Subject: Tilt-rotor drone for a solar park

Hello,

We fit out large solar parks with inspection equipment. One customer's park is 8 km long, and walking it for hot cables and panels takes days. We want an electric tilt-rotor drone: it lifts off upright from a pad, tilts its rotors and flies on fixed wings.

One flight is 16 km out and back within 15 minutes, with half a minute of vertical flight at each end. It carries a 1 kg sensor pack, plus our thermal camera core (21 x 21 x 11 mm, 40° lens) looking forward and down. Full thrust should be at least 1.5 times the loaded weight, and the airframe should stand 3.8 g. We'd like 11 kg ready to fly without the sensor pack. The site's permit stops at 16 kg at take-off.

The pad has posts round it, so the span may not exceed 1.3 m. The drone lives in a shelter with a bay 2.0 m long, 0.85 m wide and 0.75 m high; one person may prepare it by hand for storage. It must drive itself over level concrete between shelter and pad at 1 m/s or better. No propeller may turn inside the shelter. Expect touchdowns at up to 1 m/s. It flies in dry weather, but the ground is dusty.

We will take 24 a year. We aim at €30,000 each, and can pay no more than €10,000 for tooling in all. Faults should be repairable at the site by changing single units.

We understand that you have the usual drone builder's shop: machining, sheet metal, printing, composites and painting, with outside suppliers for moulding, casting, springs, gears and electronics.

Please send us a proposal.

Kind regards,
Site Systems team

# The design

Stations are in mm aft of the nose tip; heights are from the floor.

## What one flight takes out of the battery

I design for a loaded weight of 140 N (14.3 kg). In hover each front pod gives 46 N and each rear pod 28 N, including the download on their supports. Disc theory gives 2 x 682 + 2 x 526 = 2,420 W; at 70% overall efficiency that is 3,450 W, or 78 A at 44.4 V. An 8 Ah pack used to 80% gives 6.4 Ah, so it hovers for 4.9 minutes. The distance has to be flown on the wing.

At 25 m/s, 16 km takes 10.7 minutes. At an estimated 20 A that is 3.6 Ah, and a minute of vertical flight adds 1.3 Ah: 4.9 Ah in all.

The load cases are:
- full thrust: 72 N from a front pod, 44 N from a rear one
- 3.8 g: 51 N on each lower outer wing
- hard landing: 620 N on the nose fork, 200 N on each main axle.

## Balancing hover against the wing

| Choice | Alternative | Why it loses |
|---|---|---|
| 330 mm propellers in front, 203 mm behind | Four equal pods | They need the centre of gravity midway, near 800; the neutral point is estimated at 757 |
| Two contra-rotating propellers per pod | One propeller | At equal tip speed it needs about 330 x √2 = 467 mm; its tip comes to 70 mm from the centre line, inside the 85 mm body radius |
| Two wings, 1,116 and 868 mm span | One wing of the same area and root chord | It spans 1.6 m |
| 8 Ah pack | 12 Ah pack | About 1 kg more at station 212 moves the balance 32 mm forward |
| Driven nose wheel | Taxiing on the propellers | They would turn inside the shelter |
| Printed body | Moulded carbon body | Its moulds compete for the €10,000 |

The battery in the nose puts the centre of gravity near 700. The front pods then carry about 61% in hover, close to their 62% share of full thrust. The lower wing's 0.345 m² alone would need a lift coefficient of 1.06 at 25 m/s; the upper wing's 0.129 m² outside the body brings it to 0.77. Canards and flaps trim the wings' nose-down moment.

## One tube turns two pods

A servo in each pod could leave the two at different angles. One cross tube per pair cannot, and halves the drives. The tube is 17 mm outside and 14.9 mm inside, in two sealed 6803 bearings.

At the front, full thrust bends it with 72 N x 228 mm = 16.4 N m, or 82 MPa on the plain tube's 200 mm³, and up to three times that at the edge of the gear's lock-screw hole. Stiffness decides the material: the pod end moves about 1.6 mm in steel and 4.7 mm in aluminium, so the front tube is 42CrMo4. The shorter rear tube moves 1 mm in 7075.

| Axis | Needs | Has, rated |
|---|---|---|
| Front tilt | 2 x 72 N x 15 mm offset = 2.2 N m | 2.4 N m |
| Rear tilt | 2 x 44 N x 5 mm = 0.4 N m | 2.4 N m |
| Steering | 0.8 x 87 N x 23 mm trail at the ground = 1.6 N m | 2.4 N m |
| Each canard | 1.6 N m, estimated | 2.4 N m |
| Inner flaps | 5.2 N x 20 mm = 0.10 N m, estimated | 0.17 N m |

Each tilt axis and the steering has its own standard servo, all of one type, with 20:50 gears: 3.2 N m at stall x 2.5 x 0.9 = 7.2 N m. The front tilt's 2.2 N m leaves out the pods' weight ahead of the tube and the air's force on the propellers; with so little to spare, both must be added before release. Split clamps hold gears and pods on their tubes; lock screws set the angle and back the clamps up.

In each pod two motors sit back to back on a milled I-beam, which clamps the tube and takes heat from motors and controllers. With the pod off its tube and out of its skin, each motor comes off with its own seat by four side screws. The speed controllers sit on double-sided thermal tape, which a thin wire cuts; adhesive would bind them to the beam for good. At 3.8 g a controller's 20 g pull with only 0.75 N on 42 x 24 mm of tape.

## Wings that fold into the bay

Both wings fold upward by hand, the upper pair first. The stop lies at 112°, past upright, so a panel's own weight keeps it folded. With pods level and blades turned upright, the width is about 0.73 m.

In flight a hinge at the upper skin and a pinned tongue at the lower one carry the bending. The lower outer wing has an 8 x 8 x 1 mm carbon spar. At 3.8 g it sees 51 N x 72 mm = 3.7 N m beyond its sleeve, or 63 MPa. The two inner spars bear more at the root: 51 N x 298 mm = 15.2 N m, or 130 MPa, before the inner panel's own lift.

## Landing on a loaded nose wheel

With its weight at 700, the drone puts (1,058 − 700) / 581 = 62% on the nose wheel, or 87 N. The spring starts at 96 N, so the parked nose stands high, and reaches 481 N after 24 mm. That stores 6.9 J, enough for 8.9 kg at about 1.2 m/s while thrust bears the weight. Without thrust the weight adds 87 N x 24 mm = 2.1 J, which leaves about 1.0 m/s.

The main legs are one 7075 bow, 4.76 mm thick. At 200 N per wheel the section through its bolt holes bears 43.8 N m / 132 mm³ = 330 MPa, against a yield near 500.

The hub motor's 0.5 N m gives 12 N at the 84 mm tyre. Rolling takes about 0.04 x 140 = 5.6 N.

## Fifty-five nylon shapes without a mould

€10,000 over 55 different nylon shapes is about €180 each, which pays for no moulds. Powder printing also allows closed hollow shapes with their bosses and ribs. It asks for powder outlets, 0.2 mm of play a side at joints, and slots at the far screws of long pieces.

| Pieces | Material | Process |
|---|---|---|
| Body, covers, ribs, control surfaces, pod shells, fairings | PA12 | Powder printing, mostly painted |
| Eight wing panels | XPS foam | Routed, painted |
| Motor mounts and seats | 6061-T6 | Milled |
| Bearing, belly and steering plates, canard levers | 6061-T6 | Laser-cut, bored or reamed |
| Nose fork, canard servo tray, spinner plates | 5052-H32 | Laser-cut, bent |
| Main leg | 7075-T6 | Laser-cut, bent |
| Strut, slider, axles | 7075-T6 | Turned |
| Shaft collars | 6061-T6 | Turned |
| Canard spacers | 6061-T6 | Sawn tube |
| Gears; pinions | 7075-T6; brass | Turned, hobbed |
| Tilt tubes, canard shafts | 42CrMo4; rear tube 7075-T6 | Ground |
| Hinge and lock pins, pushrods | Stainless steel | Cut, headed or bent wire |
| Nose spring | Spring steel | Coiled |
| Bus bars; regulator board | Copper; FR4 | Laser-cut; board line |

Carbon tubes, propellers, motors, servos, bearings, main wheels, battery and electronics are bought.

## Power through a turning joint

Two 4 mm leads and a 2.5 mm signal lead pass through each half of a tilt tube to its pod, with a loop at the tube's slot to take the turn. Each pod has a 60 A fuse, so a short leaves the flight controls running. Flat servo leads lie in a Z at the wing folds and straighten as the wing folds. The hub motor's lead runs up through the sprung leg. Pulling one arming plug on the right flank cuts every drive.

## Building it and reaching it again

The front section goes on the carbon spine first and receives steering, canard drives and front tilt. The middle section, main gear and wired deck follow, then the rear section, its tilt drive and the wings. Pods are built on the bench, pushed onto their tubes, clamped and plugged in through their hatches. Battery, cones and lids follow, and the arming plug goes in last. Plugged holes in the right flank let a driver reach the tilt servos' screws.

## Check against the brief

| Target | Verdict |
|---|---|
| 16 km within 15 min, 1 kg pack | 11.7 min and 4.9 of 6.4 Ah by estimate; to be tested. The pack is strapped to the deck inside the closed body, with no window of its own. Must it see out? Then the body needs an opening |
| Thrust 1.5 x weight | 232 / 140 = 1.66 by estimate; to be tested |
| 3.8 g | Lower spars at 63 MPa outside the fold and over 130 MPa at the root, whose full load is still to be worked out; printed joints and canard supports to be tested |
| 11 kg without pack | Missed: about 13.3 kg. Would you accept that, as take-off stays below 16 kg? |
| 16 kg at take-off | Met: 14.3 kg |
| Span 1.3 m | Met: 1.116 m |
| Bay 2.0 x 0.85 x 0.75 m | Met: 1.74 x 0.73 x 0.63 m |
| Drives at 1 m/s, propellers still | Met: 2,000° a second x 42 mm = 1.5 m/s, forward and backward. With a freewheel in its hub motor it would have to be pushed backward out of a bay with one door, so the motor has none and its driver reverses; its drag when pushed by hand, and what it then feeds into the bars with the arming plug out, are to be tested |
| Touchdown at 1 m/s | About 1.2 m/s at the nose with thrust, 1.0 m/s without, by estimate: not enough margin. The leg needs a stiffer spring or more stroke; to be tested |
| Camera forward and down | Looks 22° down through an open port, whose front edge clips the top of the 40° view: light for the lens's upper edge passes there at height 267, but the skin lies at 263. The port must reach further forward; the whole view is then to be tested |
| Dust | Sealed bearings and a collar round the leg, but the cooling air enters unfiltered; to be tested |
| Unit repairs | Met for pods, and for motors and speed controllers once the pod is off its tube and out of its skin; the controllers' cooling through their tape, and access to change the standard servos, are to be tested; missed for the wing servos, wings, fin and body sections, which are bonded. The outer wings' hinge pins need a removable stop instead of glue. Screwed seats for the wing servos have still to be worked out; as foam holds no screw, the elevons' servos need printed frames, and hoods that come off. May a broken body section, inner wing or fin come back to our shop? |
| Tooling €10,000 | No moulds or dies; not costed: mandrels and bending tools have still to be priced |
| €30,000 each, 24 a year | Not costed; needs quotes and our machine hours for that number |

The layout has its price. The drone tips over at about 0.3 g sideways, so it must land upright on its thrust and taxi slowly. The flight controller therefore stops the propellers when the drone leans by 8° at touchdown, half of the 17° at which it tips, and slows it to 1 m/s in turns, which at the full 35° of steering pulls sideways with about 0.08 g; both limits have to be tested. If they don't suffice, the wheels must stand further apart, which takes a new leg. Hover lasts only five minutes. Only the bushes' friction damps the nose leg, and the tilt has no brake: the servos hold it. Rebound and the failure of a tilt servo must be worked out before release; they may call for a damper and a brake. Trim in cruise uses much of the flap's upward travel, so a hard pull-up needs help from the front pods' tilt.

The model that follows doesn't yet have the wing servos' screwed seats, frames and loose hoods, the hinge pins' removable stops, the longer camera port, or the nose leg's stiffer spring or longer stroke; these must be designed and tested before release.

design.py (build123d, millimetres) builds the pieces and their assembly, and ends with product, the parts list, where each made piece names the folder of its shop programs. Its other words: bodies: what moves as one, the first standing still; joins: how the copies of a body hold; joints: a tree, each at 0 in the pose drawn; flexible: thin and springy; stops: copies that meet at the end of a range; loops: pins that close a linkage; couples: gears, screws, belts and cables; rolls: how it runs on the floor; springs: their two ends; cables: drawn only; order: each copy with the way it comes from, and how far; show: about six seconds of the product at work; along: threaded on before the wire is fixed; yearly: how many are made in a year; spec: the ratings, loads, sizes and flows of such a product; drives: what moves each axis; tools: tool points with their payload; balances: it walks, flies, swims or balances. Part 1 of 5:

FILE: design.py
"""Electric tilt-rotor with canards, two folding wings and four contra-rotating pods.

x runs along the left wing, y aft from the nose tip, z up from the floor. Body sections and wing pieces
are drawn on the aircraft's stations; all other pieces stand on an origin of their own.
"""
import math
from collections import defaultdict, namedtuple
from functools import cache

from build123d import *


# ---- Body
AXIS_Z, BODY_R, WALL = 330, 85, 1.2
NOSE_SEAM, MID_SEAM, REAR_SEAM, TAIL_SEAM, TAIL_TIP = 264, 700, 1110, 1474, 1736  # the two middle seams
SPIGOT, PLAY, LEAD_IN = 12, 0.2, 0.3  # length of a spigot, play a side of printed fits, chamfer of bores and shafts
NOSE_FULLNESS, TAIL_FULLNESS = (1.58, 0.68), (1.35, 1)
CONE_PIN_ANGLE = 123  # from the top
LIDS = {"Tilt lid": (328, 410), "Avionics lid": (748, 855), "Service lid": (861, 1095)}
LID_ANGLE, LID_SCREW_ANGLE, LID_SCREW_IN, LID_GAP = 44, 37.5, 7, 0.3
SCREW_FLOAT = 1  # the far screws of the long printed pieces lie in slots, so much longer than wide
HATCH_Y, HATCH_HALF, HATCH_T = (432, 497, 686), (32, 42), 1.6  # T-shaped, over the steering, canard drives and payload
HATCH_SCREWS, HATCH_PAD = [(0, 439, 414.8), (0, 679, 414.8), (35, 560, 410.3), (-35, 560, 410.3)], 2  # where the heads bear
ACCESS_D, ACCESS_HEAD, ACCESS_R, ACCESS_PANEL = 20, 24, 84, 1.5  # plugged holes in the right flank, for a driver to the tilt servos' screws
VENT, VENT_PITCH, VENT_Y = (36, 5), 12, 1515  # cooling air leaves under the tail cone
SPINE, SPINE_Z, SPINE_Y = 25, 285, (215, 1440)  # square carbon tube
SOCKET_LONG, SOCKET_MOUTH, GLUE_HOLE, SPINE_HOLE = 20, 1.5, 3, 19  # the spine's sockets, and its hole for the nose strut
SADDLE_BOLT_Y, SADDLE_KEEL, BELLY_INSERT_Z, BOND_LINE = 775, 3, 253, 0.1
RIB_STATIONS = (420, 640, 715, 858, 1125, 1400)  # ring ribs
FIN_Z, FIN_ROOT, FIN_TIP = (418, 630), (1129, 1442, 20), (1364, 1439, 7)  # leading edge, trailing edge, thickness
FIN_RODS, FIN_ROD_D, FIN_ROD_Z, FIN_WEBS = (1325, 1378), 5, (390, 520), (1195, 1260)

# ---- Tilt axes and pods
# floor: x of the bearing plates; station, offset: the tube's place in the pod; keel: underside of the motor mount; slot: x where the cables leave the tube
Tilt = namedtuple("Tilt", "name y z floor pod_x station offset flip keel slot")
FRONT = Tilt("Front", 320, 330, 72, 303, 120, 15, 0, -27, 20)
REAR = Tilt("Rear", 1274, 379, 48, 215, 112, 5, 180, -20, 10)
TILT_POSE, TILT_TRAVEL = 30, 95
TUBE_D, TUBE_STOCK, LOCK_HOLE = 16.99, (17.462, 1.3), 4.1  # 17 g6, ground from 11/16 inch tube; full thrust tilts it under 10 minutes in its bearings
TUBE_SLOT_X, TUBE_SLOT_W = (-6, 14), 9  # about the place where the cables leave
PYLON_BUSH = (19, 17.06, 15)  # outside, bore, length
TUBE_BORE = TUBE_STOCK[0] - 2 * TUBE_STOCK[1]
PYLON_CHORD, PYLON_THICK, PYLON_LEAD, PYLON_GAP = 84, 22, 8, 2  # its middle lies PYLON_LEAD ahead of the tube
COLLAR_CHORD, COLLAR_THICK, COLLAR_HIGH = 98, 36, 8
POD_R, POD_Y, RING_LONG, RING_LAP, RING_SCREW_IN = 34, (7.5, 196.5), 7, 15, 11  # y from the tractor's plane
RING_SCREW_ANGLES, POD_PORT_Y, POD_SCREW_Y = (180, 60, -60), 117, 92  # from the top
PUSHER_Y, HUB_THICK, BLADE_POSE = 204, 7, 46
SPINNER_R, SPINNER_Y, BLADE_SLOT = 29, (-49, 6), 13  # the slots end in a half circle round the blades' roots
SPINNER_WEB_Y, SPINNER_WEB_BORE, SPINNER_HAUNCH, EAR_FLAT = (-9, -7), 24, 5, 20  # a ring web ahead of the slots, and a haunch from it to the rim, hold the slotted skirt in at speed
BACK_PLATE, EAR_R, EAR_W, EAR_Y, EAR_Z, PLATE_FLAT = 2.28, 2.3, 8, -6, 26.8, 21  # the spinner's back plate and its two ears
Motor = namedtuple("Motor", "d circle clock")
FRONT_MOTOR, REAR_MOTOR, MOTOR_HIGH, MOTOR_THREAD, STUD = Motor(46.4, 25, 45), Motor(37.3, 19, 45), 36, 4, 16
FRONT_PROP, REAR_PROP = (330, 203, 20), (203, 127, 15)  # diameter, pitch, widest chord; stock blades that bear this thrust come no narrower
SHEET, BEND_R = 3.04, 3.1  # bent brackets
MOTOR_Y = (HUB_THICK / 2 + BACK_PLATE + MOTOR_HIGH, PUSHER_Y - HUB_THICK / 2 - MOTOR_HIGH)  # their bases
MOTOR_SEAT, CHEEK, CHEEK_PLAY, CHEEK_SCREW_AT, HEAD_SINK = (29, 28, 4.5), 8, 0.04, 10, 2  # a channel under each motor: wide, high, web
MOUNT_Y = (MOTOR_Y[0] + MOTOR_SEAT[2], MOTOR_Y[1] - MOTOR_SEAT[2])
MOUNT_W, MOUNT_TOP, MOUNT_CHORD, MOUNT_WEB, MOUNT_WALL, MOUNT_R = 24, 17, 2, 1.6, 6.5, 3.5  # an I-beam between the two motors
MOUNT_COLUMN, MOUNT_SEAT, MOUNT_SCREW_X, MOUNT_WINDOW, MOUNT_PAD = (-11, 16), 13, 6.5, (17.5, 5.5), 6  # its clamp, from the tube's axis, and the pad for the shell's screw
CIRCLIP_ROOM, MOUNT_EYE, MOUNT_THREAD = 8, 12, 7.5  # holes under a motor, in its seat and in the mount; depth of the mount's M3 threads
ESC_SIZE, ESC_Y, POD_HUB, POD_HUB_Y = (9, 42, 24), 76, (20, 46, 10), 80
POD_HATCH_Y, POD_HATCH_ANGLE, POD_HATCH_SCREW_IN = (32, 146), 28, 5  # over the clamp and the plugs
POD_VENT, POD_VENT_PITCH, POD_VENT_Y = (44, 4.6), 6.4, 65  # four slots in that hatch take in the tractor's wash

# ---- Geared drive shared by both tilt axes and the steering
MODULE, GEAR_TEETH, PINION_TEETH, BACKLASH = 1, 50, 20, 0.12
CENTRES, RATIO = MODULE * (GEAR_TEETH + PINION_TEETH) / 2, GEAR_TEETH / PINION_TEETH
NOSE_D, NOSE_LONG, HUB_D, HUB_LONG, GEAR_WIDE, HUB_BORE = 19.8, 6.5, 30, 10, 6, 17.02
SLIT, CROSS_SLIT, CLAMP_AT, CLAMP_SEAT, COLLAR_RIM, HEAD_ROOM = 3.175, 1.2, 11.7, 5.5, 2, {3: 6, 4: 7.6}  # the hubs are split clamps; their screws lie CLAMP_AT from the axis
LOCK_AT, TEETH_AT = NOSE_LONG + (HUB_LONG - CROSS_SLIT) / 2, NOSE_LONG + HUB_LONG
PINION_FOOT, PINION_HUB_D, PINION_HUB, PINION_WIDE, PINION_FLOOR, PINION_RECESS = 12, 12, 4, 7.5, 2, 6.5
SPLINE_D, SPLINE_ROOT, SPLINE_TEETH, SPLINE_TOP, SERVO_EAR = 5.9, 5.4, 25, 15.4, 2.5  # standard servo
SERVO_HOLES = [(x, y) for x in (-34.85, 14.65) for y in (-5, 5)]  # standard servo: 49.5 x 10
SERVO_CASE, SERVO_WINDOW, SERVO_MIDDLE, SEAT_PLAY = (40.4, 20, 36.7), (41, 20.6), -10.1, 0.1
BIG_BEARING, SMALL_BEARING, BIG_SEAT, SMALL_SEAT = (17, 26, 5), (6, 13, 5), 25.98, 13.35  # 6803 in an N7 seat, 686 in a bonded one
PLATE, PLATE_R, PLATE_END_R, PLATE_HOLES, PLATE_CLEAR, TIE_ROD_AT = 6.35, 15.5, 5, (-29, 21), 23.5, -17.5
FRAME_AT, POST_Y, POST_Z, POST_WALL, POST_RAIL = 46, (-20, 40), (26.5, 50), 8, (4, 21)  # from the tilt tube: its bulkhead, and the posts and rail of its servo
SERVO_IN, ENCODER_IN, ENCODER_WIDE, READER_Y, READER_HOLES = 39, 21, 5, (16, 22), 14  # from the bearing plate's floor

# ---- Canards
CANARD_Y, CANARD_Z, CANARD_POSE, CANARD_TRAVEL = 480, 402, 12, 15
STUB_X, STUB = 110, (415, 680, 20)
CANARD_X, CANARD_ROOT, CANARD_TIP = (112, 305), (-73, 192, 20), (190, 237, 5)  # from the shaft: leading edge, trailing edge, thickness
CANARD_WEBS, SHAFT_D, SPACER = (65, 120), 5.99, (7.938, 0.9, 12)  # shaft 6 g6; spacer: outside, wall, length
CANARD_ARM, CANARD_LEVER, CANARD_LINK = 18, 45, 86  # the servo's horn, the lever and the link between them: geared down 2.5 to 1
CANARD_SERVO_Z, SERVO_TRAY_Z, SERVO_TRAY_HALF = 343, 301, 30
SERVO_TRAY_Y, SERVO_TRAY_HIGH, SERVO_TRAY_HOLES = (-22, 43), 58, [(x, y) for x in (-17, 17) for y in (20, 36)]
LONG_ROD, SHORT_ROD, ROD_D, ROD_BEND, ROD_LEG = 90, 44, 2, 3, 9.5  # pushrods
RETAINER = (6.5, 1.91, 0.8)  # toothed spring-steel push-on washer for 2 mm wire: outside, bore, height
CANARD_SERVO_Y = CANARD_Y + math.sqrt(CANARD_LINK**2 + (CANARD_LEVER - CANARD_ARM) ** 2 - (CANARD_Z - CANARD_SERVO_Z) ** 2)  # at neutral both arms stand square to the link
HORN_X = SERVO_TRAY_HALF + SHEET + SERVO_EAR - SPLINE_TOP  # end of the canard servo's spline
LEVER_X, LEVER_R = HORN_X - 2, (7, 4)  # the lever lies level with the servo's horn
PINCH_AT, PINCH_SEAT, PINCH_LUG, NOTCH = 3.8, 4.5, (8, 16), 3.175  # the lever's hub is a split clamp, whose screw lies in a notch of the shaft
LINK_ROD, WASHER, JAM_NUT = 60, (7, 3.2, 0.5), (3, 5.5, 2.4)  # the canard's link
CANARD_BEARING_X, SHAFT_X, NOTCH_X = LEVER_X + PLATE + SPACER[2] + 0.1, (LEVER_X - 0.5, 146), LEVER_X + PLATE / 2
CANARD_HOUSING = 18.5  # round the bearings; it joins both skins of the stub
CANARD_FRAME, CANARD_FRAME_Y, CANARD_FRAME_Z, CANARD_RIB_X = 4, CANARD_Y + 28, 385, 41  # the frame between the stubs: thickness, station, lower edge, place of its two ribs
SHAFT_PIN_X, SHAFT_PIN_HOLE = 126, 1.98  # a 2 m6 pin is pressed into the shaft, and its ends are potted in the canard

# ---- Wings: pairs are root and tip, or inner and outer panel. Spars, knuckles, tongues and cable ways
Wing = namedtuple("Wing", "name z x lead trail thick tail rise flat fold spars outer_spar hinge hinge_z tongue lock cables pockets")
LOWER = Wing("Lower", 236, (135, 558), (708, 1128), 1172, (36, 9), (15, 7), 0, 1172, 331, (990, 1120), 1145, (962, 1042), 20.5, (950, 970), 76, (1025, 1085), ((1094, 1111), (1129, 1138)))
UPPER = Wing("Upper", 316, (92, 434), (652, 917), 966, (21, 10), (7.5, 7.5), 5.5, 930, 307, (868, 915), 922, (858, 908), 11.5, (840, 854), 40, (880, 903), ())
INNER_RIB, OUTER_RIB, TIP_RIB, SPAR, OUTER_SPAR, SPAR_SHORT = 12, 10, 6, 8, 4, 4
SWEPT_Y, SWEPT_ANGLE, SWEPT_LONG = 980, 35, 175  # the lower outer wing's main spar
SLEEVE, SLEEVE_TOP, SLEEVE_MOUTH = (45, 12), 13, 0.6  # closed sleeves on both ribs of the lower fold hand its bending from spar to spar
LEAD_WINDOW, LEAD_ROOM_WALL = (11, 6), 3  # a servo's plug passes the window
FOLD_TRAVEL, PIN_D, KNUCKLE_R, LOCK_PIN_AT = 112, 3, 3, 3.8  # the stop lies past centre, so a folded panel's weight holds it there
LOCK_HEAD, LOCK_PROUD, LOCK_MAGNET = (5, 2), 8, (4, 2)  # the lock pin's tip rests on a magnet
FLAP_Y, FLAP_Z, FLAP_CHORD, FLAP_POSE, TORQUE_TUBE = 1180, 228, (-3.5, 46), 20, 6
FLAP_TRAVEL, FLAP_TRIM, FLAP_RAKE = (-28, 35), -19, 0.5  # down is plus; FLAP_TRIM is for cruise, with the canards nose up; the raked nose clears the wing when up
FLAP_SCALLOP = (24, 25, 72)  # 17 clear of a rear pusher at every tilt: chord, and half the width of its floor and of its mouth
ELEVON_Y, ELEVON_Z, ELEVON_R, ELEVON_TRAVEL = 935, 321.8, 4.3, 25
WING_SERVO, WING_SERVO_AXIS, WING_ARM = (23.5, 8, 23), 6, 13  # long, thick, high
INNER_SERVO_X, OUTER_SERVO_X, ELEVON_SERVO_X = 98, 381, 348  # the face that the output leaves
FLAP_SERVO_Y = FLAP_Y - math.sqrt(LONG_ROD**2 - (LOWER.z + WING_SERVO[1] / 2 - FLAP_Z) ** 2)
ELEVON_SERVO_Y = ELEVON_Y - math.sqrt(SHORT_ROD**2 - (UPPER.z + WING_SERVO[1] / 2 - ELEVON_Z) ** 2)
SERVO_WINDOW_X, SERVO_WINDOW_Y, SERVO_BLOCK, WING_HOLE = (360, 390), (1054, 1102), (14, 26), (398, 1120, 5)  # block: wide, high; hole: x, y, diameter
CRADLE_WALL, CRADLE_PLAY = 1.5, 0.1  # round an outer flap's servo
SADDLE_ROWS = ((0, 672, 8, 28), (64, 686, 12, 28), (95, 695, 13, 24), (112, 700, 9, 17), (123, 704, 3, 6), (135, 708, 0, 0))  # x, leading edge, swell at crown and tail

# ---- Landing gear
STEER_Y, RAKE, STEER_TRAVEL, TRAIL = 453.5, 4, 35, 20  # the heights below run along the raked strut
STRUT_D, STRUT_BORE, STRUT_TOP, BELLY_PAD_Z, STEER_PLATE_Z = 19.05, 9.525, 335, 250, 304
BELLY_BEARING, BELLY_SEAT, BELLY_PLATE_T, BELLY_PLATE_R, BELLY_CLEAR = (17, 30, 7), 29.98, 9.53, 17.5, 26  # 6903 in an N7 seat
STEER_PLATE_HOLES = [(x, y) for x in (-17, 17) for y in (-15, 15)]
NOSE_WHEEL_D, NOSE_WHEEL_W, NOSE_RIM_D = 84, 38, 60
NOSE_AXLE_Z = (NOSE_WHEEL_D / 2 + TRAIL * math.sin(math.radians(RAKE))) / math.cos(math.radians(RAKE))
FORK_T, FORK_R, FORK_HALF, FORK_Z, FORK_Y, FORK_TAIL, FORK_END = 3.04, 4, 22.5, 92, (-17, 38), (9, 75), (14, 8)
FORK_TOP, FORK_TIES, DROPOUT, SPAT_SCREW_Y, SPAT_SCREW_Z = FORK_Z + FORK_T, ((6, 74), (14, 74)), 4, 67, 122
HUB_AXLE_R, HUB_SCREWS = 11.5, (-7.5, 7.5)
BOSS_D, BOSS_HIGH, BOSS_CIRCLE = 31, 6, 25  # the slider's flange
STROKE, SLIDER_D, SLIDER_BORE, LEG_BUSH = 24, 13.96, 6.1, (16.04, 14.03, 10)  # the leg telescopes in two bushes: outside, bore, length
BUSH_SEAT, SLIDER_ROOM, SPRING_ROOM = 16, 14.29, 13.5  # the strut's bores, from its foot upward
GUIDE_SLOT, GUIDE_SEAT = 7.1, (9.525, 1)  # a screw's head in a slot at the strut's back steers the slider and keeps it in; its spot face
NOSE_SPRING = (13, 2.6, 25, 105, 111)  # outside, wire, coils, fitted and free length: 100 N holds the parked nose up, 500 N ends the stroke
LEAD_SLEEVE, LEAD_SLEEVE_DEEP = (6, 4, 120), 12  # a tube in the slider's top keeps the hub motor's lead off the spring: outside, bore, length
LEAD_GROOVE, LEAD_MOUTH = (3.175, 4.5), 12  # the hub motor's lead passes under the flange into the slider
DISH_Z, SPAT_COLLAR = 111, (0.9, 2)  # a collar in the fairing's dish keeps dirt off the slider: wall, lap over the strut
NOSE_SPAT, NOSE_SPAT_AT = (45, 106, 91, 2.5), (0, 498, 32.5)  # half width, half length, height, fullness
MAIN_X, MAIN_Y, MAIN_WHEEL_D, MAIN_WHEEL_W = 257, 1058, 135, 30
MAIN_SPAT, MAIN_SPAT_AFT, MAIN_SPAT_Z = (37.5, 109, 99, 2.9), 25, 54
LEG_T, LEG_W, LEG_R, LEG_SLOPE, LEG_ROOT_Z, LEG_KNEE_X, LEG_X, LEG_END_Z = 4.76, 34, 32, 21, 222, 56, 236, 57  # 7075-T6 wants over 6 thicknesses of radius, so the lower bend shows above the fairing
LEG_BOLT_X, LEG_BOLT_Y, LEG_PLATE, LEG_FOOT = 32, 14, (40, 48, 46), 12  # the bow's wide middle: x where it narrows, and its width
AXLE_D, AXLE_COLLAR, AXLE_LONG, AXLE_THREAD = 7.95, (12, 3.3), 34, 11

# ---- Equipment
# The battery lies in the nose: that puts the centre of gravity ahead of the neutral point and near the centre of thrust.
BATTERY, BATTERY_Y, STRAPS, BATTERY_PLUG, BATTERY_PLUG_Y, PLUG_DEEP = (88, 142, 76), 212, (-45, 40), (17, 32, 22), 0, 6
TRAY_Z, TRAY_T, TRAY_HALF = 301, 2, 47.7
COMPUTER_Y, COMPUTER_POST, COMPUTER_HOLES = 222, 6.5, [(x, y) for x in (-24, 24) for y in (-29, 29)]
CAMERA_AT, CAMERA_DIP, CAMERA_PORT, CAMERA_PORT_Y = (0, 188, 270), 22, (42, 30), 157
DECK_Z, DECK_T, DECK_HALF, DECK_Y, DECK_RAIL = 328, 2.5, 58, (618, 1108), 7.5
DECK_TOP, DECK_POST = DECK_Z + DECK_T, 7
STAND_Y, DECK_FRAMES, DECK_SCREW_X = 626, (SADDLE_BOLT_Y, 955), 24
PAYLOAD_Y, PAYLOAD_HALF, PAYLOAD_STRAPS = 685, 36, (-28, 28)
BOARD, BOARD_Y, BOARD_HOLES = (142, 110, 1.6), 1034, [(x, y) for x in (-64, 64) for y in (-46, 46)]
CONVERTERS = [20 * k - 60 for k in range(7)]  # for the flight controller, the video computer, and five pairs of a standard servo and a wing servo
SERVO_PLUGS, AVIONICS_PLUGS = [(x + dx, y) for x in CONVERTERS[2:] for dx, y in ((-4, 32), (5.5, 33))], [(x + 5.5, 33) for x in CONVERTERS[:2]]
BOARD_INLET, WHEEL_PLUG, SIGNAL_PLUG = (0, -49), (25, -49), (20, 47)
BAR, BAR_X, BAR_STUDS = (16, 91, 1.9), 44, [865 + 15 * k for k in range(6)]  # the battery's lead, the four pods, the board
FUSE_PITCH, FUSE_T, POWER_INSERT, SPRING_WASHER = 30, 0.8, (10, 1, 9), (10, 1)  # the insert's flange: across, thick; its length
UPRIGHT_LUG = (1, 8.4, 5.4, 12)  # palm's thickness, barrel from the screw, its diameter, its height
DRIVER_Y, SENSOR_Y, CONTROLLER_Y, RADIO_Y, RECEIVER_Y = 402, 787, 822, 1170, 1390
CONTROLLER, PAD, RADIO, DRIVER, SENSOR, RECEIVER = (39, 54, 14), (36, 36, 4), (24, 44, 9), (24, 36, 8), (22, 32, 20), (40, 40, 12)
CONTROLLER_PORTS, DRIVER_PORT, ANTENNA, ANTENNA_Y = (14, 20), 12, (8, 80), 15
ARMING_AT, ARMING, ARMING_PLUG, ARMING_EYE = (-84, 757, 356), (32, 17, 20), (28, 13, 24), 22  # on the right flank, behind the canard and clear of every propeller
PITOT_Y, PITOT_ANGLE, PITOT_SENSOR, PITOT_MAST, PITOT_TUBE = 470, -115, (14, 12), (14, 5, 24), (4, 60)  # under the right flank, inboard of the propellers' wash
FLANGE, FLANGE_HOLES, FLANGE_PAD = (48, 21, 2), ((-20, -6), (20, 6)), 9  # of the arming socket and the airspeed probe

# ---- Female rod end M3
ROD_END_D = 3  # bore in the ball (H7)
ROD_END_TH = 3  # thread
ROD_END_B = 6  # ball width
ROD_END_C = 4.5  # eye width
ROD_END_HEAD = 12  # eye diameter
ROD_END_BALL = 7.94  # ball diameter
ROD_END_H = 21  # ball's centre to the end of the shank
ROD_END_TL = 10  # thread length
ROD_END_NECK = 6.5  # shank diameter
ROD_END_AF = 7  # hexagon across flats
ROD_END_HEX = 3  # hexagon length

# ---- Ring terminal for 16 mm2, M5
LUG_HOLE = 5.3  # hole in the palm
LUG_B = 12  # palm width
LUG_T = 2.0  # palm thickness
LUG_L = 30  # length overall
LUG_TUBE = 7.5  # tube diameter
LUG_INNER = 5.5  # tube bore
LUG_BARREL = 11  # tube length for the crimp

SIDES = {1: "left", -1: "right"}
X, Y, Z = Vector(1, 0, 0), Vector(0, 1, 0), Vector(0, 0, 1)
STAND = (Align.CENTER, Align.CENTER, Align.MIN)
CUT, KEEP = Mode.SUBTRACT, Mode.INTERSECT
CENTRE_LINE = Axis((0, 0, AXIS_Z), Y)
STEER = Location((0, STEER_Y, 0), (-RAKE, 0, 0))
BOARD_PLACE = Location((0, BOARD_Y, DECK_TOP + DECK_POST), (0, 0, 90))
ARMING_PLACE = Plane(ARMING_AT, Y, -X).location
SWEPT = Location((LOWER.fold + SPAR_SHORT + 2, SWEPT_Y, 0), (0, 0, SWEPT_ANGLE))  # x runs along that spar, from its root
HOME = Location()
PILOT = {2.2: 1.7, 2.9: 2.3, 3.5: 2.8}  # for thread-forming screws
DRILL_POINT = 118


# ======================================================================== features
def sin(degrees):
    return math.sin(math.radians(degrees))


def cos(degrees):
    return math.cos(math.radians(degrees))


def aim(point, way, across=None):
    """A place at the point whose z runs along way."""
    return Plane(Vector(point), x_dir=across, z_dir=way).location


def spot(place, *point):
    """A point of a placed piece, in the frame that the place lies in."""
    return (place * Location(point)).position


def heading(place, way):
    return spot(place, *way) - place.position


def boss(point, way, d, length, mode=Mode.ADD):
    with Locations(aim(point, way)):
        Cylinder(d / 2, length, align=STAND, mode=mode)


def hole(point, way, d, depth):
    boss(point, way, d, depth, CUT)


def slotted(point, way, d, depth):
    """A hole drawn out along y."""
    with BuildSketch(Plane(aim(point, way, Y))) as shape:
        SlotCenterToCenter(SCREW_FLOAT, d)
    extrude(shape.sketch, depth, mode=CUT)


def lead_in(point, way, d):
    """Chamfers the mouth of a bore."""
    with Locations(aim(point, way)):
        Cone(d / 2 + LEAD_IN, d / 2, LEAD_IN, align=STAND, mode=CUT)


def drilled(point, way, d, depth):
    """A blind hole that ends in the drill's point."""
    hole(point, way, d, depth)
    with Locations(aim(Vector(point) + way * depth, way)):
        Cone(d / 2, 0, d / 2 * cos(DRILL_POINT / 2) / sin(DRILL_POINT / 2), align=STAND, mode=CUT)


def seat(point, way, d, depth):
    hole(point, way, d, depth)
    lead_in(point, way, d)


def slab(xs, ys, zs, mode=Mode.ADD):
    with Locations(tuple(sum(pair) / 2 for pair in (xs, ys, zs))):
        Box(*(abs(b - a) for a, b in (xs, ys, zs)), mode=mode)


def about(middle, size):
    return middle - size / 2, middle + size / 2


def outline(plane, points):
    with BuildSketch(plane) as shape:
        with BuildLine():
            Polyline(*points, close=True)
        make_face()
    return shape.sketch


def turned(points):
    """A solid of revolution about z, from (radius, z) corners."""
    with BuildPart() as solid:
        revolve(outline(Plane.XZ, points), Axis.Z)
    return solid.part


def link(plane, a, ra, b, rb):
    """Two circles and the tangents between them."""
    a, b = Vector(a), Vector(b)
    along = (b - a).normalized()
    lean = (ra - rb) / (b - a).length
    left, right = (along * lean + Z.cross(along) * (s * math.sqrt(1 - lean**2)) for s in (1, -1))
    with BuildSketch(plane) as shape:
        with BuildLine():
            ThreePointArc(a + left * ra, a - along * ra, a + right * ra)
            Line(a + right * ra, b + right * rb)
            ThreePointArc(b + right * rb, b + along * rb, b + left * rb)
            Line(b + left * rb, a + left * ra)
        make_face()
    return shape.sketch


def oval(plane, long, thick):
    with BuildSketch(plane) as shape:
        Ellipse(long / 2, thick / 2)
    return shape.sketch


def rounded_box(centre, size, radius, high, mode=Mode.ADD):
    """Upright, from the middle of its foot."""
    with BuildSketch(Plane(centre)) as shape:
        RectangleRounded(*size, radius)
    extrude(shape.sketch, high, mode=mode)


def bent(plane, points, thick, radius):
    """The section of a bent sheet, from the corners of its middle line."""
    with BuildSketch(plane) as shape:
        with BuildLine():
            FilletPolyline(*points, radius=radius + thick / 2)
        trace(line_width=thick)
    return shape.sketch


def curves(plane, runs):
    """A face bounded by lines (two points) and Bezier curves (four)."""
    with BuildSketch(plane) as shape:
        with BuildLine():
            for run in runs:
                Line(*run) if len(run) == 2 else Bezier(*run)
        make_face()
    return shape.sketch.face()


def foil(plane, lead, trail, thick, edge=1.0):
    """A symmetric aerofoil along the plane's x."""
    chord, h = trail - lead, thick / 2
    nose = [(lead, 0), (lead, 0.55 * h), (lead + 0.12 * chord, h), (lead + 0.3 * chord, h)]
    back = [nose[-1], (lead + 0.55 * chord, h), (lead + 0.8 * chord, 0.5 * h + edge / 4), (trail, edge / 2)]
    under = [[(u, -v) for u, v in reversed(run)] for run in (back, nose)]
    return curves(plane, [nose, back, [back[-1], under[0][0]], *under])


def foil_room(plane, lead, trail, thick, wall=1.0):
    return foil(plane, lead + 2.5 * wall, trail - (trail - lead) * 1.3 * wall / thick, thick - 2 * wall, 0.6)


def between(a, b, share):
    return tuple(p + (q - p) * share for p, q in zip(a, b))


def other_hand(part):
    with BuildPart() as mirrored:
        add(part)
        mirror(about=Plane.YZ, mode=Mode.REPLACE)
    return mirrored.part


def handed(side, part):
    return part if side > 0 else other_hand(part)


# ======================================================================== body
def radial(angle):
    return Vector(sin(angle), 0, cos(angle))


def on_skin(y, angle, r=BODY_R):
    return Vector(0, y, AXIS_Z) + radial(angle) * r


def meridian(angle=180, z=AXIS_Z):
    """x outward at that angle from the top, y aft."""
    return Plane((0, 0, z), x_dir=radial(angle), z_dir=radial(angle).cross(Y))


def sector(rs, ys, half_angle, mode=Mode.ADD, z=AXIS_Z):
    corners = [(rs[0], ys[0]), (rs[1], ys[0]), (rs[1], ys[1]), (rs[0], ys[1])]
    revolve(outline(meridian(-half_angle, z), corners), Axis((0, 0, z), Y), 2 * half_angle, mode=mode)


def round_body(r, mode, ys=(0, TAIL_TIP)):
    with Locations(aim((0, ys[0], AXIS_Z), Y, radial(150))):
        Cylinder(r, ys[1] - ys[0], align=STAND, mode=mode)


def barrel(front, back, front_spigot=False):
    """The skin of a body section with its spigots and ring ribs."""
    inside, lap = BODY_R - WALL, BODY_R - WALL - PLAY
    bore = lap - WALL
    ribs = [p for y in RIB_STATIONS if front < y < back for p in ((inside, y - 1), (inside - 4, y - 1), (inside - 4, y + 1), (inside, y + 1))]
    start = [(lap, front), (lap, front - SPIGOT), (bore - 3, front - SPIGOT), (bore - 3, front - SPIGOT + 2), (bore, front - SPIGOT + 2), (bore, front + 2), (inside, front + 4)] if front_spigot else [(inside, front)]
    end = [(inside, back - 4), (bore, back - 2), (bore, back + SPIGOT - 2), (bore - 3, back + SPIGOT - 2), (bore - 3, back + SPIGOT), (lap - 0.4, back + SPIGOT), (lap, back + SPIGOT - 1), (lap, back), (BODY_R, back)]
    with BuildPart() as skin:
        revolve(outline(meridian(150), [(BODY_R, front), *start, *ribs, *end]), CENTRE_LINE)
    return skin.part


def lid_screws(ys):
    return [(y, s * LID_SCREW_ANGLE) for y in (ys[0] + LID_SCREW_IN, ys[1] - LID_SCREW_IN) for s in SIDES]


def lid_seat(ys):
    """A rebate for a flush lid, with a boss for an insert in each corner."""
    floor = BODY_R - WALL
    sector((floor - 1.6, floor + 0.5), (ys[0] - 2, ys[1] + 2), LID_ANGLE + 2)
    sector((floor - 6, BODY_R + 1), (ys[0] + 5, ys[1] - 5), LID_ANGLE - 3.5, CUT)
    for y, angle in lid_screws(ys):
        boss(on_skin(y, angle, floor + 0.4), -radial(angle), 9, 7)
    sector((floor, BODY_R + 1), (ys[0] - LID_GAP, ys[1] + LID_GAP), LID_ANGLE + 0.2, CUT)
    for y, angle in lid_screws(ys):
        hole(on_skin(y, angle), -radial(angle), 4, 10)


def cone_pin_seats(y):
    for s in SIDES:
        angle = s * CONE_PIN_ANGLE
        boss(on_skin(y, angle, BODY_R - 2), -radial(angle), 9, 6)
        hole(on_skin(y, angle), -radial(angle), 4, 10)


def socket_mouth(point, way, size=SPINE, flare=SOCKET_MOUTH):
    """A lead-in for a square tube, which enters at the point along way."""
    with BuildSketch(Plane(point, Z, way)) as mouth:
        Rectangle(size + 2 * flare, size + 2 * flare)
    extrude(mouth.sketch, 2 * flare, taper=30, mode=CUT)


def bulkhead(y, top, windows):
    """A frame across the body with the spine's socket, which goes on dry and is then filled with glue; windows are (x, z, diameter)."""
    slab((-BODY_R, BODY_R), about(y, 2), (AXIS_Z - BODY_R, top))
    slab(about(0, SPINE + 5), about(y, SOCKET_LONG), about(SPINE_Z, SPINE + 5))
    for s in SIDES:
        socket_mouth((0, y + s * SOCKET_LONG / 2, SPINE_Z), Y * -s)
        hole((0, y + s * SOCKET_LONG / 4, SPINE_Z), Z, GLUE_HOLE, SPINE / 2 + 3)
    for x, z, d in windows:
        hole((x, y - 2, z), Y, d, 4)


def spine_tunnel():
    slab(about(0, SPINE + PLAY), (0, TAIL_TIP), (SPINE_Z - SPINE / 2, SPINE_Z + SPINE / 2 + PLAY), CUT)


def tilt_frame(tilt):
    """Origin on the tube's axis; the servo lies toward z and its bulkhead toward y."""
    return Location((0, tilt.y, tilt.z), (tilt.flip, 0, 0))


def plate_place(tilt, side):
    return aim((side * tilt.floor, tilt.y, tilt.z), X * side, Y)


def plate_outline(plane, extra=0.0, r=PLATE_R):
    with BuildSketch(plane) as shape:
        for x in PLATE_HOLES:
            add(link(Plane.XY, (0, 0), r + extra, (x, 0), PLATE_END_R + extra))
    return shape.sketch


def servo_place(tilt):
    return tilt_frame(tilt) * aim((tilt.floor - SERVO_IN, 0, CENTRES), X, -Y)


def servo_posts(tilt):
    """Two posts and a roof on the bearing's own wall, so that the tooth force has a short way back to the tube.

    Roof and rail locate the servo's case and set the gears' centres: the teeth push it against the roof.
    """
    ears, wall = tilt.floor - SERVO_IN + SERVO_EAR, tilt.floor - 2.5
    near, far = about(CENTRES, SERVO_CASE[1])
    with BuildPart() as posts:
        slab((ears, wall), POST_Y, POST_Z)
        slab((ears, ears + POST_RAIL[0]), POST_Y, (POST_RAIL[1], POST_Z[0]))
        slab((ears, wall), about(-SERVO_MIDDLE, SERVO_CASE[0] + 2 * SEAT_PLAY), (near - SEAT_PLAY, far), CUT)
        hole((ears, 0, CENTRES), X, MODULE * (PINION_TEETH + 3), wall - ears)
        slab((wall, wall + POST_WALL), (POST_Y[0], FRAME_AT + 1), (10, POST_Z[1]))
        slab((wall, BODY_R), (POST_Y[0], FRAME_AT + 1), (POST_Z[1] - 2, POST_Z[1]))
    return posts.part.moved(tilt_frame(tilt))


def access_holes(tilt):
    """On the right flank, each in line with two of the servo's screws; z outward."""
    pairs = [spot(servo_place(tilt), x, 0, 0) for x, y in SERVO_HOLES if y > 0]
    angle = -math.degrees(math.acos((pairs[0].Z - AXIS_Z) / ACCESS_R))
    return [aim(on_skin(pair.Y, angle, ACCESS_R), radial(angle)) for pair in pairs]


def flange_pad(place):
    """A flat seat on the skin for a unit with a flange and two screws."""
    with BuildSketch(Plane(place)) as shape:
        RectangleRounded(FLANGE[0] + 2, FLANGE[1] + 2, 4)
    extrude(shape.sketch, -FLANGE_PAD)
    for x, y in FLANGE_HOLES:
        hole(spot(place, x, y, 0), heading(place, -Z), PILOT[2.9], FLANGE_PAD)


def reader_screws(tilt):
    return [spot(tilt_frame(tilt), ENCODER_IN - tilt.floor, READER_Y[1], s * READER_HOLES) for s in SIDES]


def tilt_supports(tilt, top, windows):
    inward = heading(tilt_frame(tilt), Y)
    bulkhead(tilt.y + inward.Y * (FRAME_AT + 1), top, windows)
    add(servo_posts(tilt))
    for point in reader_screws(tilt):
        boss(point, inward, 7, FRAME_AT - READER_Y[1] + 1)
    for side in SIDES:
        place = plate_place(tilt, side)
        extrude(oval(Plane(place * Location((-PYLON_LEAD, 0, -2.5))), PYLON_CHORD + 6, PYLON_THICK + 14), 45)
        for x in PLATE_HOLES:
            boss(spot(place, x, 0, -7), X * side, 7, 6)


def tilt_seats(tilt):
    inward = heading(tilt_frame(tilt), Y)
    for point in reader_screws(tilt):
        hole(point, inward, PILOT[2.9], 10)
    for x, y in SERVO_HOLES:
        hole(spot(servo_place(tilt), x, y, SERVO_EAR), X, PILOT[3.5], 13)
    for side in SIDES:
        place = plate_place(tilt, side)
        extrude(plate_outline(Plane(place), SEAT_PLAY), 45, mode=CUT)
        extrude(oval(Plane(place * Location((-PYLON_LEAD, 0, PLATE))), PYLON_CHORD + 2 * PLAY, PYLON_THICK + 2 * PLAY), 45, mode=CUT)
        hole(place.position, X * -side, PLATE_CLEAR, 3)
        for x in PLATE_HOLES:
            hole(spot(place, x, 0, 0), X * -side, PILOT[2.9], 9)
    for place in access_holes(tilt):
        out = heading(place, Z)
        boss(place.position - out * ACCESS_PANEL, out, ACCESS_HEAD + 3, ACCESS_PANEL)
        hole(place.position, out, ACCESS_HEAD + 2 * PLAY, 2)
        hole(place.position, -out, ACCESS_D, 4)


BELLY_PLATE = STEER * aim((0, 0, BELLY_PAD_Z), -Z, -Y)
PITOT = aim(on_skin(PITOT_Y, PITOT_ANGLE, BODY_R + 0.5), radial(PITOT_ANGLE), Y)
STUB_PLANE = Plane((0, 0, CANARD_Z), Y, X)


@cache
def shoulder(room=False):
    """Body and canard stubs as one solid, or the room inside the stubs."""
    with BuildPart() as solid:
        if room:
            extrude(foil_room(STUB_PLANE, *STUB, WALL), STUB_X - 1.5, both=True)
        else:
            extrude(foil(STUB_PLANE, *STUB), STUB_X, both=True)
            round_body(BODY_R, Mode.ADD, (STUB[0] - 12, STUB[1] + 12))
    return solid.part


def hatch_outline(extra):
    (front, waist, back), (narrow, wide) = HATCH_Y, HATCH_HALF
    half = [(narrow + extra, front - extra), (narrow + extra, waist - extra), (wide + extra, waist - extra), (wide + extra, back + extra)]
    return outline(Plane.XY.offset(CANARD_Z - 7), half + [(-x, y) for x, y in reversed(half)])


def hatch_layer(extra, top, bottom):
    """What lies within the hatch's outline between two depths under the skin."""
    with BuildPart() as layer:
        extrude(hatch_outline(extra), 30, dir=Z)
        if top is not None:
            add(shoulder().moved(Location((0, 0, -top))), mode=KEEP)
        add(shoulder().moved(Location((0, 0, -bottom))), mode=CUT)
    return layer.part


@cache
def steering_block():
    with BuildPart() as block:
        slab((-21.5, 21.5), (-20, 20), (BELLY_PAD_Z + 1, STEER_PLATE_Z))
        slab((-22, 22), (-11, 11), (BELLY_PAD_Z + 8, SPINE_Z - 17), CUT)
        extrude(plate_outline(Plane(aim((0, 0, BELLY_PAD_Z + 8), -Z, -Y)), 2, BELLY_PLATE_R), 19)
    return block.part


def canard_frame():
    """Carries the canards' lift from stub to stub under the hatch; a rib on each side ties the inner bearing to it."""
    with BuildPart() as room:
        extrude(foil_room(STUB_PLANE, *STUB, WALL / 2), STUB_X - 0.5, both=True)
        round_body(BODY_R - WALL / 2, Mode.ADD, STUB[:2])
    with BuildPart() as frame:
        slab((-STUB_X, STUB_X), about(CANARD_FRAME_Y, CANARD_FRAME), (CANARD_FRAME_Z, AXIS_Z + BODY_R))
        for s in SIDES:
            slab(about(s * CANARD_RIB_X, CANARD_FRAME), (CANARD_Y, CANARD_FRAME_Y), (CANARD_FRAME_Z, AXIS_Z + BODY_R))
        add(room.part, mode=KEEP)
    return frame.part


def make_front_section():
    with BuildPart() as frames:
        tilt_supports(FRONT, 392, [(45, 288, 40), (-45, 288, 40), (-22, 366, 36), (54, 332, 24), (0, 325, 34), (28, 318, 14), (-53, 330, 14)])
        add(steering_block().moved(STEER))
        socket_mouth((0, spot(STEER, 0, 20, SPINE_Z).Y + 1, SPINE_Z), -Y)
        bulkhead(CANARD_SERVO_Y + 28, 275, [(30, 264, 12), (-30, 264, 12)])
        slab((-22, 22), (CANARD_SERVO_Y + 14, CANARD_SERVO_Y + 42), (SERVO_TRAY_Z - 12, SERVO_TRAY_Z))
        round_body(BODY_R - WALL / 2, KEEP)
    with BuildPart() as stubs:
        extrude(foil(STUB_PLANE, *STUB), STUB_X, both=True)
        round_body(BODY_R - WALL / 2, CUT)
    with BuildPart() as section:
        add(barrel(NOSE_SEAM, MID_SEAM, True))
        add(stubs.part)
        add(shoulder(room=True), mode=CUT)
        add(frames.part)
        extrude(plate_outline(Plane(BELLY_PLATE * Location((0, 0, -3))), 2.2, BELLY_PLATE_R), BELLY_PLATE_T + 4.5)  # skirt round the belly plate
        flange_pad(PITOT)
        hole(PITOT.position, heading(PITOT, -Z), PITOT_SENSOR[0] + 2 * PLAY, FLANGE_PAD)
        tilt_seats(FRONT)
        lid_seat(LIDS["Tilt lid"])
        cone_pin_seats(NOSE_SEAM - SPIGOT / 2)
        # Hatch ledge, and the canards' frame across the opening
        add(hatch_layer(3, 0.5, HATCH_T + 2))
        extrude(hatch_outline(-4), 30, dir=Z, mode=CUT)
        add(canard_frame())
        add(hatch_layer(LID_GAP, None, HATCH_T), mode=CUT)
        for x, y, z in HATCH_SCREWS:
            boss((x, y, z - HATCH_PAD), -Z, 9.6, 6)
            hole((x, y, z - HATCH_PAD), Z, 8.6, 5)
            hole((x, y, z - HATCH_PAD), -Z, 4, 7)
        # Canard bearing housings: the seats clear the print's scatter, and the bearings are potted in epoxy on a mandrel
        for s in SIDES:
            boss((s * CANARD_BEARING_X, CANARD_Y, CANARD_Z), X * s, CANARD_HOUSING, STUB_X - CANARD_BEARING_X - 0.5)
            hole((s * CANARD_BEARING_X, CANARD_Y, CANARD_Z), X * s, 11.5, STUB_X)
            seat((s * CANARD_BEARING_X, CANARD_Y, CANARD_Z), X * s, SMALL_SEAT, SMALL_BEARING[2])
            seat((s * STUB_X, CANARD_Y, CANARD_Z), X * -s, SMALL_SEAT, SMALL_BEARING[2])
        for s in SIDES:  # the inner bearing's way in under the ledge
            hole((s * CANARD_BEARING_X, CANARD_Y, CANARD_Z), X * -s, SMALL_SEAT + 1, 10)
        # Steering bore and the seats of its two plates
        up = heading(STEER, Z)
        extrude(plate_outline(Plane(BELLY_PLATE), PLAY, BELLY_PLATE_R), BELLY_PLATE_T + 5, mode=CUT)
        hole(BELLY_PLATE.position, up, PLATE_CLEAR, STEER_PLATE_Z - BELLY_PAD_Z + 1)
        for x in PLATE_HOLES:
            hole(spot(BELLY_PLATE, x, 0, 0), up, PILOT[2.9], 7.5)
        for x, y in STEER_PLATE_HOLES:
            hole(spot(STEER, x, y, STEER_PLATE_Z), -up, PILOT[2.9], 9)
        for x, y in SERVO_TRAY_HOLES:
            hole((x, CANARD_SERVO_Y + y, SERVO_TRAY_Z), -Z, PILOT[2.9], 13)
        spine_tunnel()
    return section.part


BELLY_BOLTS = [(s * LEG_BOLT_X, y) for s in SIDES for y in (*about(MAIN_Y, 2 * LEG_BOLT_Y), SADDLE_BOLT_Y)]
BELLY_CABLE = (45, LOWER.cables[0] - 2)


def deck_screws(*ys):
    return [(s * DECK_SCREW_X, y) for s in SIDES for y in ys]


def lead_window(xs, y, z=0):
    slab(xs, about(y, LEAD_WINDOW[0]), (z + WALL, z + WALL + LEAD_WINDOW[1]), CUT)


def make_middle_section():
    with BuildPart() as frames:
        for y in (*DECK_FRAMES, MAIN_Y):
            bulkhead(y, DECK_Z, [(36, 298, 36), (-36, 298, 36), (68, 312, 18), (-68, 312, 18)])
        for y in (SADDLE_BOLT_Y, MAIN_Y):
            slab((-40, 40), about(y, 14), (AXIS_Z - BODY_R, BELLY_INSERT_Z + 13))
        for s in SIDES:
            slab(about(s * LEG_BOLT_X, LEG_FOOT + 2), about(MAIN_Y, LEG_PLATE[2] - 4), (AXIS_Z - BODY_R, BELLY_INSERT_Z + 13))
        for x, y in deck_screws(*DECK_FRAMES):
            boss((x, y, DECK_Z), -Z, 9, 9)
        for y in UPPER.spars:
            for s in SIDES:
                slab((s * 70, s * BODY_R), about(y, SPAR + 4), about(UPPER.z + SPAR / 2, SPAR + 4))
        round_body(BODY_R - WALL / 2, KEEP)
    with BuildPart() as section:
        add(barrel(MID_SEAM, REAR_SEAM))
        add(frames.part)
        lid_seat(LIDS["Avionics lid"])
        lid_seat(LIDS["Service lid"])
        for x, y in BELLY_BOLTS:
            hole((x, y, AXIS_Z - BODY_R - 1), Z, 6, 24)
        for x, y in deck_screws(*DECK_FRAMES):
            hole((x, y, DECK_Z), -Z, PILOT[2.9], 8)
        for y in UPPER.spars:
            slab((-BODY_R - 1, BODY_R + 1), about(y, SPAR + PLAY), (UPPER.z - PLAY, UPPER.z + SPAR), CUT)
        lead_window((-BODY_R - 1, BODY_R + 1), UPPER.cables[0], UPPER.z)
        flange_pad(ARMING_PLACE)
        with Locations(ARMING_PLACE):
            Box(ARMING[0] + 2 * PLAY, ARMING[1] + 2 * PLAY, 2 * ARMING[2], mode=CUT)
        for s in SIDES:
            hole((s * BELLY_CABLE[0], BELLY_CABLE[1], AXIS_Z - BODY_R), Z, 16, 30)
        spine_tunnel()
    return section.part


def make_rear_section():
    with BuildPart() as frames:
        tilt_supports(REAR, AXIS_Z + BODY_R, [(48, 300, 40), (-48, 300, 40), (0, 340, 40), (-52, 348, 30), (8, 388, 32), (-29, 379, 14)])
        bulkhead(SPINE_Y[1] - 15, 295, [(38, 278, 20), (-38, 278, 20)])
        for y in FIN_RODS:
            boss((0, y, FIN_ROD_Z[0] - 2), Z, 9, 30)
        round_body(BODY_R - WALL / 2, KEEP)
    with BuildPart() as plinth:
        extrude(foil(Plane((0, 0, FIN_Z[0]), Y, Z), FIN_ROOT[0] - 4, FIN_ROOT[1] + 2, FIN_ROOT[2] + 4, 3), -8)
        round_body(BODY_R - WALL / 2, CUT)
    with BuildPart() as section:
        add(barrel(REAR_SEAM, TAIL_SEAM))
        add(frames.part)
        add(plinth.part)
        tilt_seats(REAR)
        cone_pin_seats(TAIL_SEAM + SPIGOT / 2)
        for y in FIN_RODS:
            hole((0, y, FIN_ROD_Z[0]), Z, FIN_ROD_D + 0.1, 30)
        spine_tunnel()
    return section.part


def ogive(t, fullness):
    """Share of the full radius, from the shoulder (0) to the tip (1)."""
    return (1 - t ** fullness[0]) ** fullness[1]


def ogive_face(plane, r, rim, start, tip, fullness, blunt):
    """Half the section of a cone: straight from rim to start, then curved to its tip."""
    way = math.copysign(1, tip - start)
    points = [(r * ogive(t, fullness), start + (tip - start) * t) for t in (0, 0.12, 0.26, 0.42, 0.58, 0.72, 0.84, 0.93, 0.98, 1)]
    with BuildSketch(plane) as shape:
        with BuildLine():
            Spline(*points, tangents=[(0, way), (-1, way * (1 - blunt))])
            Polyline((0, tip), (0, rim), (r, rim), (r, start))
        make_face()
    return shape.sketch

def cone(seam, tip, fullness, inner_tip, blunt):
    way = math.copysign(1, tip - seam)
    with BuildPart() as shell:
        revolve(ogive_face(meridian(150), BODY_R, seam, seam + way * SPIGOT, tip, fullness, blunt), CENTRE_LINE)
        revolve(ogive_face(meridian(150), BODY_R - WALL, seam, seam + way * SPIGOT, tip - way * inner_tip, fullness, blunt), CENTRE_LINE, mode=CUT)
        for s in SIDES:
            hole(on_skin(seam + way * SPIGOT / 2, s * CONE_PIN_ANGLE, BODY_R + 1), -radial(s * CONE_PIN_ANGLE), 3.4, 4)
    return shell.part


CAMERA = aim(CAMERA_AT, (0, -cos(CAMERA_DIP), -sin(CAMERA_DIP)), X)


def make_nose_cone():
    with BuildPart() as shell:
        add(cone(NOSE_SEAM, 0, NOSE_FULLNESS, 2, 1))
        extrude(oval(Plane((0, CAMERA_PORT_Y, AXIS_Z - BODY_R), Y, Z), *CAMERA_PORT), 26, mode=CUT)  # the camera's port and the cooling air's inlet
    return shell.part


def make_tail_cone():
    with BuildPart() as shell:
        add(cone(TAIL_SEAM, TAIL_TIP, TAIL_FULLNESS, 3, -1))
        with BuildSketch(Plane((0, VENT_Y, AXIS_Z - BODY_R))):
            with GridLocations(VENT_PITCH, 0, 3, 1):
                SlotOverall(*VENT, 90)
        extrude(amount=30, mode=CUT)
    return shell.part


def lid(name, rear_holes=hole):
    with BuildPart() as panel:
        sector((BODY_R - WALL, BODY_R), LIDS[name], LID_ANGLE)
        for y, angle in lid_screws(LIDS[name]):
            cut = rear_holes if y > sum(LIDS[name]) / 2 else hole
            cut(on_skin(y, angle, BODY_R + 1), -radial(angle), 3.4, 4)
    return panel.part


def make_tilt_lid():
    return lid("Tilt lid")


def make_avionics_lid():
    return lid("Avionics lid")


def make_service_lid():
    return lid("Service lid", slotted)


def make_canard_hatch():
    with BuildPart() as hatch:
        add(hatch_layer(0, 0, HATCH_T))
        for x, y, z in HATCH_SCREWS:
            boss((x, y, z - HATCH_PAD), Z, 8, HATCH_PAD - 0.5)
            hole((x, y, z), Z, 6.4, 3)
            cut = hole if x else slotted  # the middle pair locates the hatch
            cut((x, y, z), -Z, 3.4, 3)
    return hatch.part


def make_fin():
    """Origin under its root, on the nose tip's station."""
    high = FIN_Z[1] - FIN_Z[0]
    level = lambda z: Plane((0, 0, z), Y, Z)
    with BuildPart() as room:
        loft([foil_room(level(0), *FIN_ROOT, WALL), foil_room(level(high - 3), *between(FIN_ROOT, FIN_TIP, 1 - 3 / high), WALL)], ruled=True)
        for y in FIN_WEBS + FIN_RODS:
            slab((-15, 15), about(y, 1), (0, high), CUT)
        for y in FIN_RODS:
            slab((-15, 15), about(y, FIN_ROD_D + 3), (0, FIN_ROD_Z[1] - FIN_Z[0] + 4), CUT)
    with BuildPart() as fin:
        loft([foil(level(0), *FIN_ROOT), foil(level(high), *FIN_TIP)], ruled=True)
        add(room.part, mode=CUT)
        for y in FIN_RODS:
            hole((0, y, 0), Z, FIN_ROD_D + 0.1, FIN_ROD_Z[1] - FIN_Z[0] + 1)
    return fin.part


def square_tube(size, wall, length):
    with BuildPart() as tube:
        with BuildSketch():
            Rectangle(size, size)
            Rectangle(size - 2 * wall, size - 2 * wall, mode=CUT)
        extrude(amount=length)
    return tube.part


def round_tube(d, bore, length):
    with BuildPart() as tube:
        boss((0, 0, 0), Z, d, length)
        if bore:
            hole((0, 0, 0), Z, bore, length)
    return tube.part


SPINE_PLACE = aim((0, SPINE_Y[0], SPINE_Z), Y, X)


def make_spine():
    through = SPINE_PLACE.inverse() * STEER
    with BuildPart() as spine:
        add(square_tube(SPINE, 1, SPINE_Y[1] - SPINE_Y[0]))
        hole(spot(through, 0, 0, SPINE_Z - 25), heading(through, Z), SPINE_HOLE, 50)  # a mandrel through it and the steering bore places the spine while the glue sets
    return spine.part


# ======================================================================== wings
def at_span(wing, pair, x):
    return pair[0] + (pair[1] - pair[0]) * (x - wing.x[0]) / (wing.x[1] - wing.x[0])


def wing_runs(wing, lead, thick, tail):
    """The section as (y, z) control points over its flat underside: nose, back, trailing edge, underside, chin."""
    chord, edge = wing.trail - lead, 0.27 * thick
    nose = [(lead, edge), (lead + 0.25 * thick, 0.7 * thick), (lead + 0.14 * chord, thick), (lead + 0.36 * chord, thick)]
    back = [nose[-1], (lead + 0.6 * chord, thick), (lead + 0.8 * chord, 0.45 * thick + 0.55 * tail), (wing.trail, tail)]
    chin = [(lead + 0.09 * chord, 0), (lead + 0.04 * chord, 0), (lead + 0.1 * thick, 0.1 * thick), nose[0]]
    corners = [back[-1], (wing.trail, wing.rise), *([(wing.flat, 0)] if wing.rise else []), chin[0]]
    return [nose, back, *([a, b] for a, b in zip(corners, corners[1:])), chin]


def runs_at(wing, x):
    return wing_runs(wing, *(at_span(wing, pair, x) for pair in (wing.lead, wing.thick, wing.tail)))


def wing_piece(wing, xs):
    """The left wing between two span stations, underside on z = 0."""
    with BuildPart() as piece:
        loft([curves(Plane.YZ.offset(x), runs_at(wing, x)) for x in xs], ruled=True)
    return piece.part


def panel_span(wing, outer):
    return (wing.fold + OUTER_RIB, wing.x[1] - TIP_RIB) if outer else (wing.x[0], wing.fold - INNER_RIB)


def servo_pocket(face_x, axis_y, aft):
    """x and y of a wing servo's case; its longer end lies aft (1) or forward (-1)."""
    return (face_x - WING_SERVO[2], face_x), tuple(sorted((axis_y - aft * WING_SERVO_AXIS, axis_y + aft * (WING_SERVO[0] - WING_SERVO_AXIS))))


Pocket = namedtuple("Pocket", "xs ys depth radius place", defaults=(1.6, HOME))  # depth None: through


def cradle():
    """The room that the walls round an outer flap's servo take."""
    (x0, x1), (y0, y1) = servo_pocket(OUTER_SERVO_X, FLAP_SERVO_Y, -1)
    return Pocket((x0 - CRADLE_WALL, x1), (y0 - CRADLE_WALL, y1 + CRADLE_WALL), WING_SERVO[1] + CRADLE_WALL)


def panel_pockets(wing, outer):
    """Grooves and pockets in a foam panel's underside."""
    x0, x1 = panel_span(wing, outer)
    along = (x0 - 5, x1 + 5)
    if not outer:
        sleeves = [Pocket((x1 - SLEEVE[0] - 2, x1 + 5), about(y, SLEEVE[1] + PLAY), SLEEVE_TOP) for y in wing.spars if wing is LOWER]
        return [*(Pocket(along, about(y, SPAR + PLAY), SPAR) for y in wing.spars), *sleeves, Pocket(along, about(wing.cables[0], 4), 6)]
    if wing is LOWER:
        case, window, (x, y, d) = cradle(), (SERVO_WINDOW_X, SERVO_WINDOW_Y), WING_HOLE
        more = [Pocket((-8, SWEPT_LONG + 2), about(0, SPAR + PLAY), SPAR, place=SWEPT), Pocket((-8, SLEEVE[0] + 3), about(0, SLEEVE[1] + 2 * PLAY), (SPAR + SLEEVE[1]) / 2, 2.4, SWEPT),
                Pocket(about(x, d), about(y, d), None, 2.4)]
    else:
        case, window, more = Pocket(*servo_pocket(ELEVON_SERVO_X, ELEVON_SERVO_Y, 1), WING_SERVO[1]), ((ELEVON_SERVO_X - 4, ELEVON_SERVO_X + 8), about(ELEVON_SERVO_Y, 22)), []
    return [Pocket(along, about(wing.outer_spar, OUTER_SPAR + PLAY), OUTER_SPAR), Pocket((x0 - 5, case.xs[0] + 4), about(wing.cables[1], 4), 6), case, *more, Pocket(*window, None, 2.4)]


def pocket(xs, ys, depth, radius, place=HOME):
    with BuildSketch(Plane(place).offset(-1)) as shape:
        with Locations((sum(xs) / 2, sum(ys) / 2)):
            RectangleRounded(xs[1] - xs[0], ys[1] - ys[0], radius)
    return extrude(shape.sketch, (depth or 60) + 1, mode=CUT)


def panel_trail(wing, outer):
    return wing.flat - 0.5 if outer and wing.rise else wing.trail


@cache
def panel(wing, outer):
    """Extruded polystyrene foam, grade XPS 700, sealed with epoxy paint; spars and ribs carry the bending. The tape that shuts its grooves is too thin to draw"""
    with BuildPart() as core:
        add(wing_piece(wing, panel_span(wing, outer)))
        if panel_trail(wing, outer) < wing.trail:
            slab((0, 600), (panel_trail(wing, outer), wing.trail + 1), (-1, 40), CUT)  # for the elevon
        for cut in panel_pockets(wing, outer):
            pocket(*cut)
    return core.part


def make_lower_inner_panel(side=1):
    return handed(side, panel(LOWER, False))


def make_lower_outer_panel(side=1):
    return handed(side, panel(LOWER, True))


def make_upper_inner_panel(side=1):
    return handed(side, panel(UPPER, False))


def make_upper_outer_panel(side=1):
    return handed(side, panel(UPPER, True))


def hinge_arm(xs, r, bore, z=0):
    """Carries the flap's hinge line under and behind the lower wing; its back is stepped for the nose of the raised flap."""
    eye = (FLAP_Y, FLAP_Z - LOWER.z + z)
    plane = Plane.YZ.offset(xs[0])
    extrude(outline(plane, [(LOWER.trail - 23, z + 1), (LOWER.trail - 23, z - 0.5), (eye[0] - 1, eye[1] - r + 0.4), (eye[0], eye[1] + r - 1), (LOWER.trail, eye[1] + 3.5), (LOWER.trail - 1, z + 1)]), xs[1] - xs[0], dir=X)
    boss((xs[0], *eye), X, 2 * r, xs[1] - xs[0])
    hole((xs[0], *eye), X, bore, xs[1] - xs[0])


def lock_seat(wing):
    """The mouth of the lock pin's bore."""
    x = wing.fold - LOCK_PIN_AT
    return Vector(x, round(at_span(wing, wing.lead, x)) + 3, LOCK_PIN_AT)
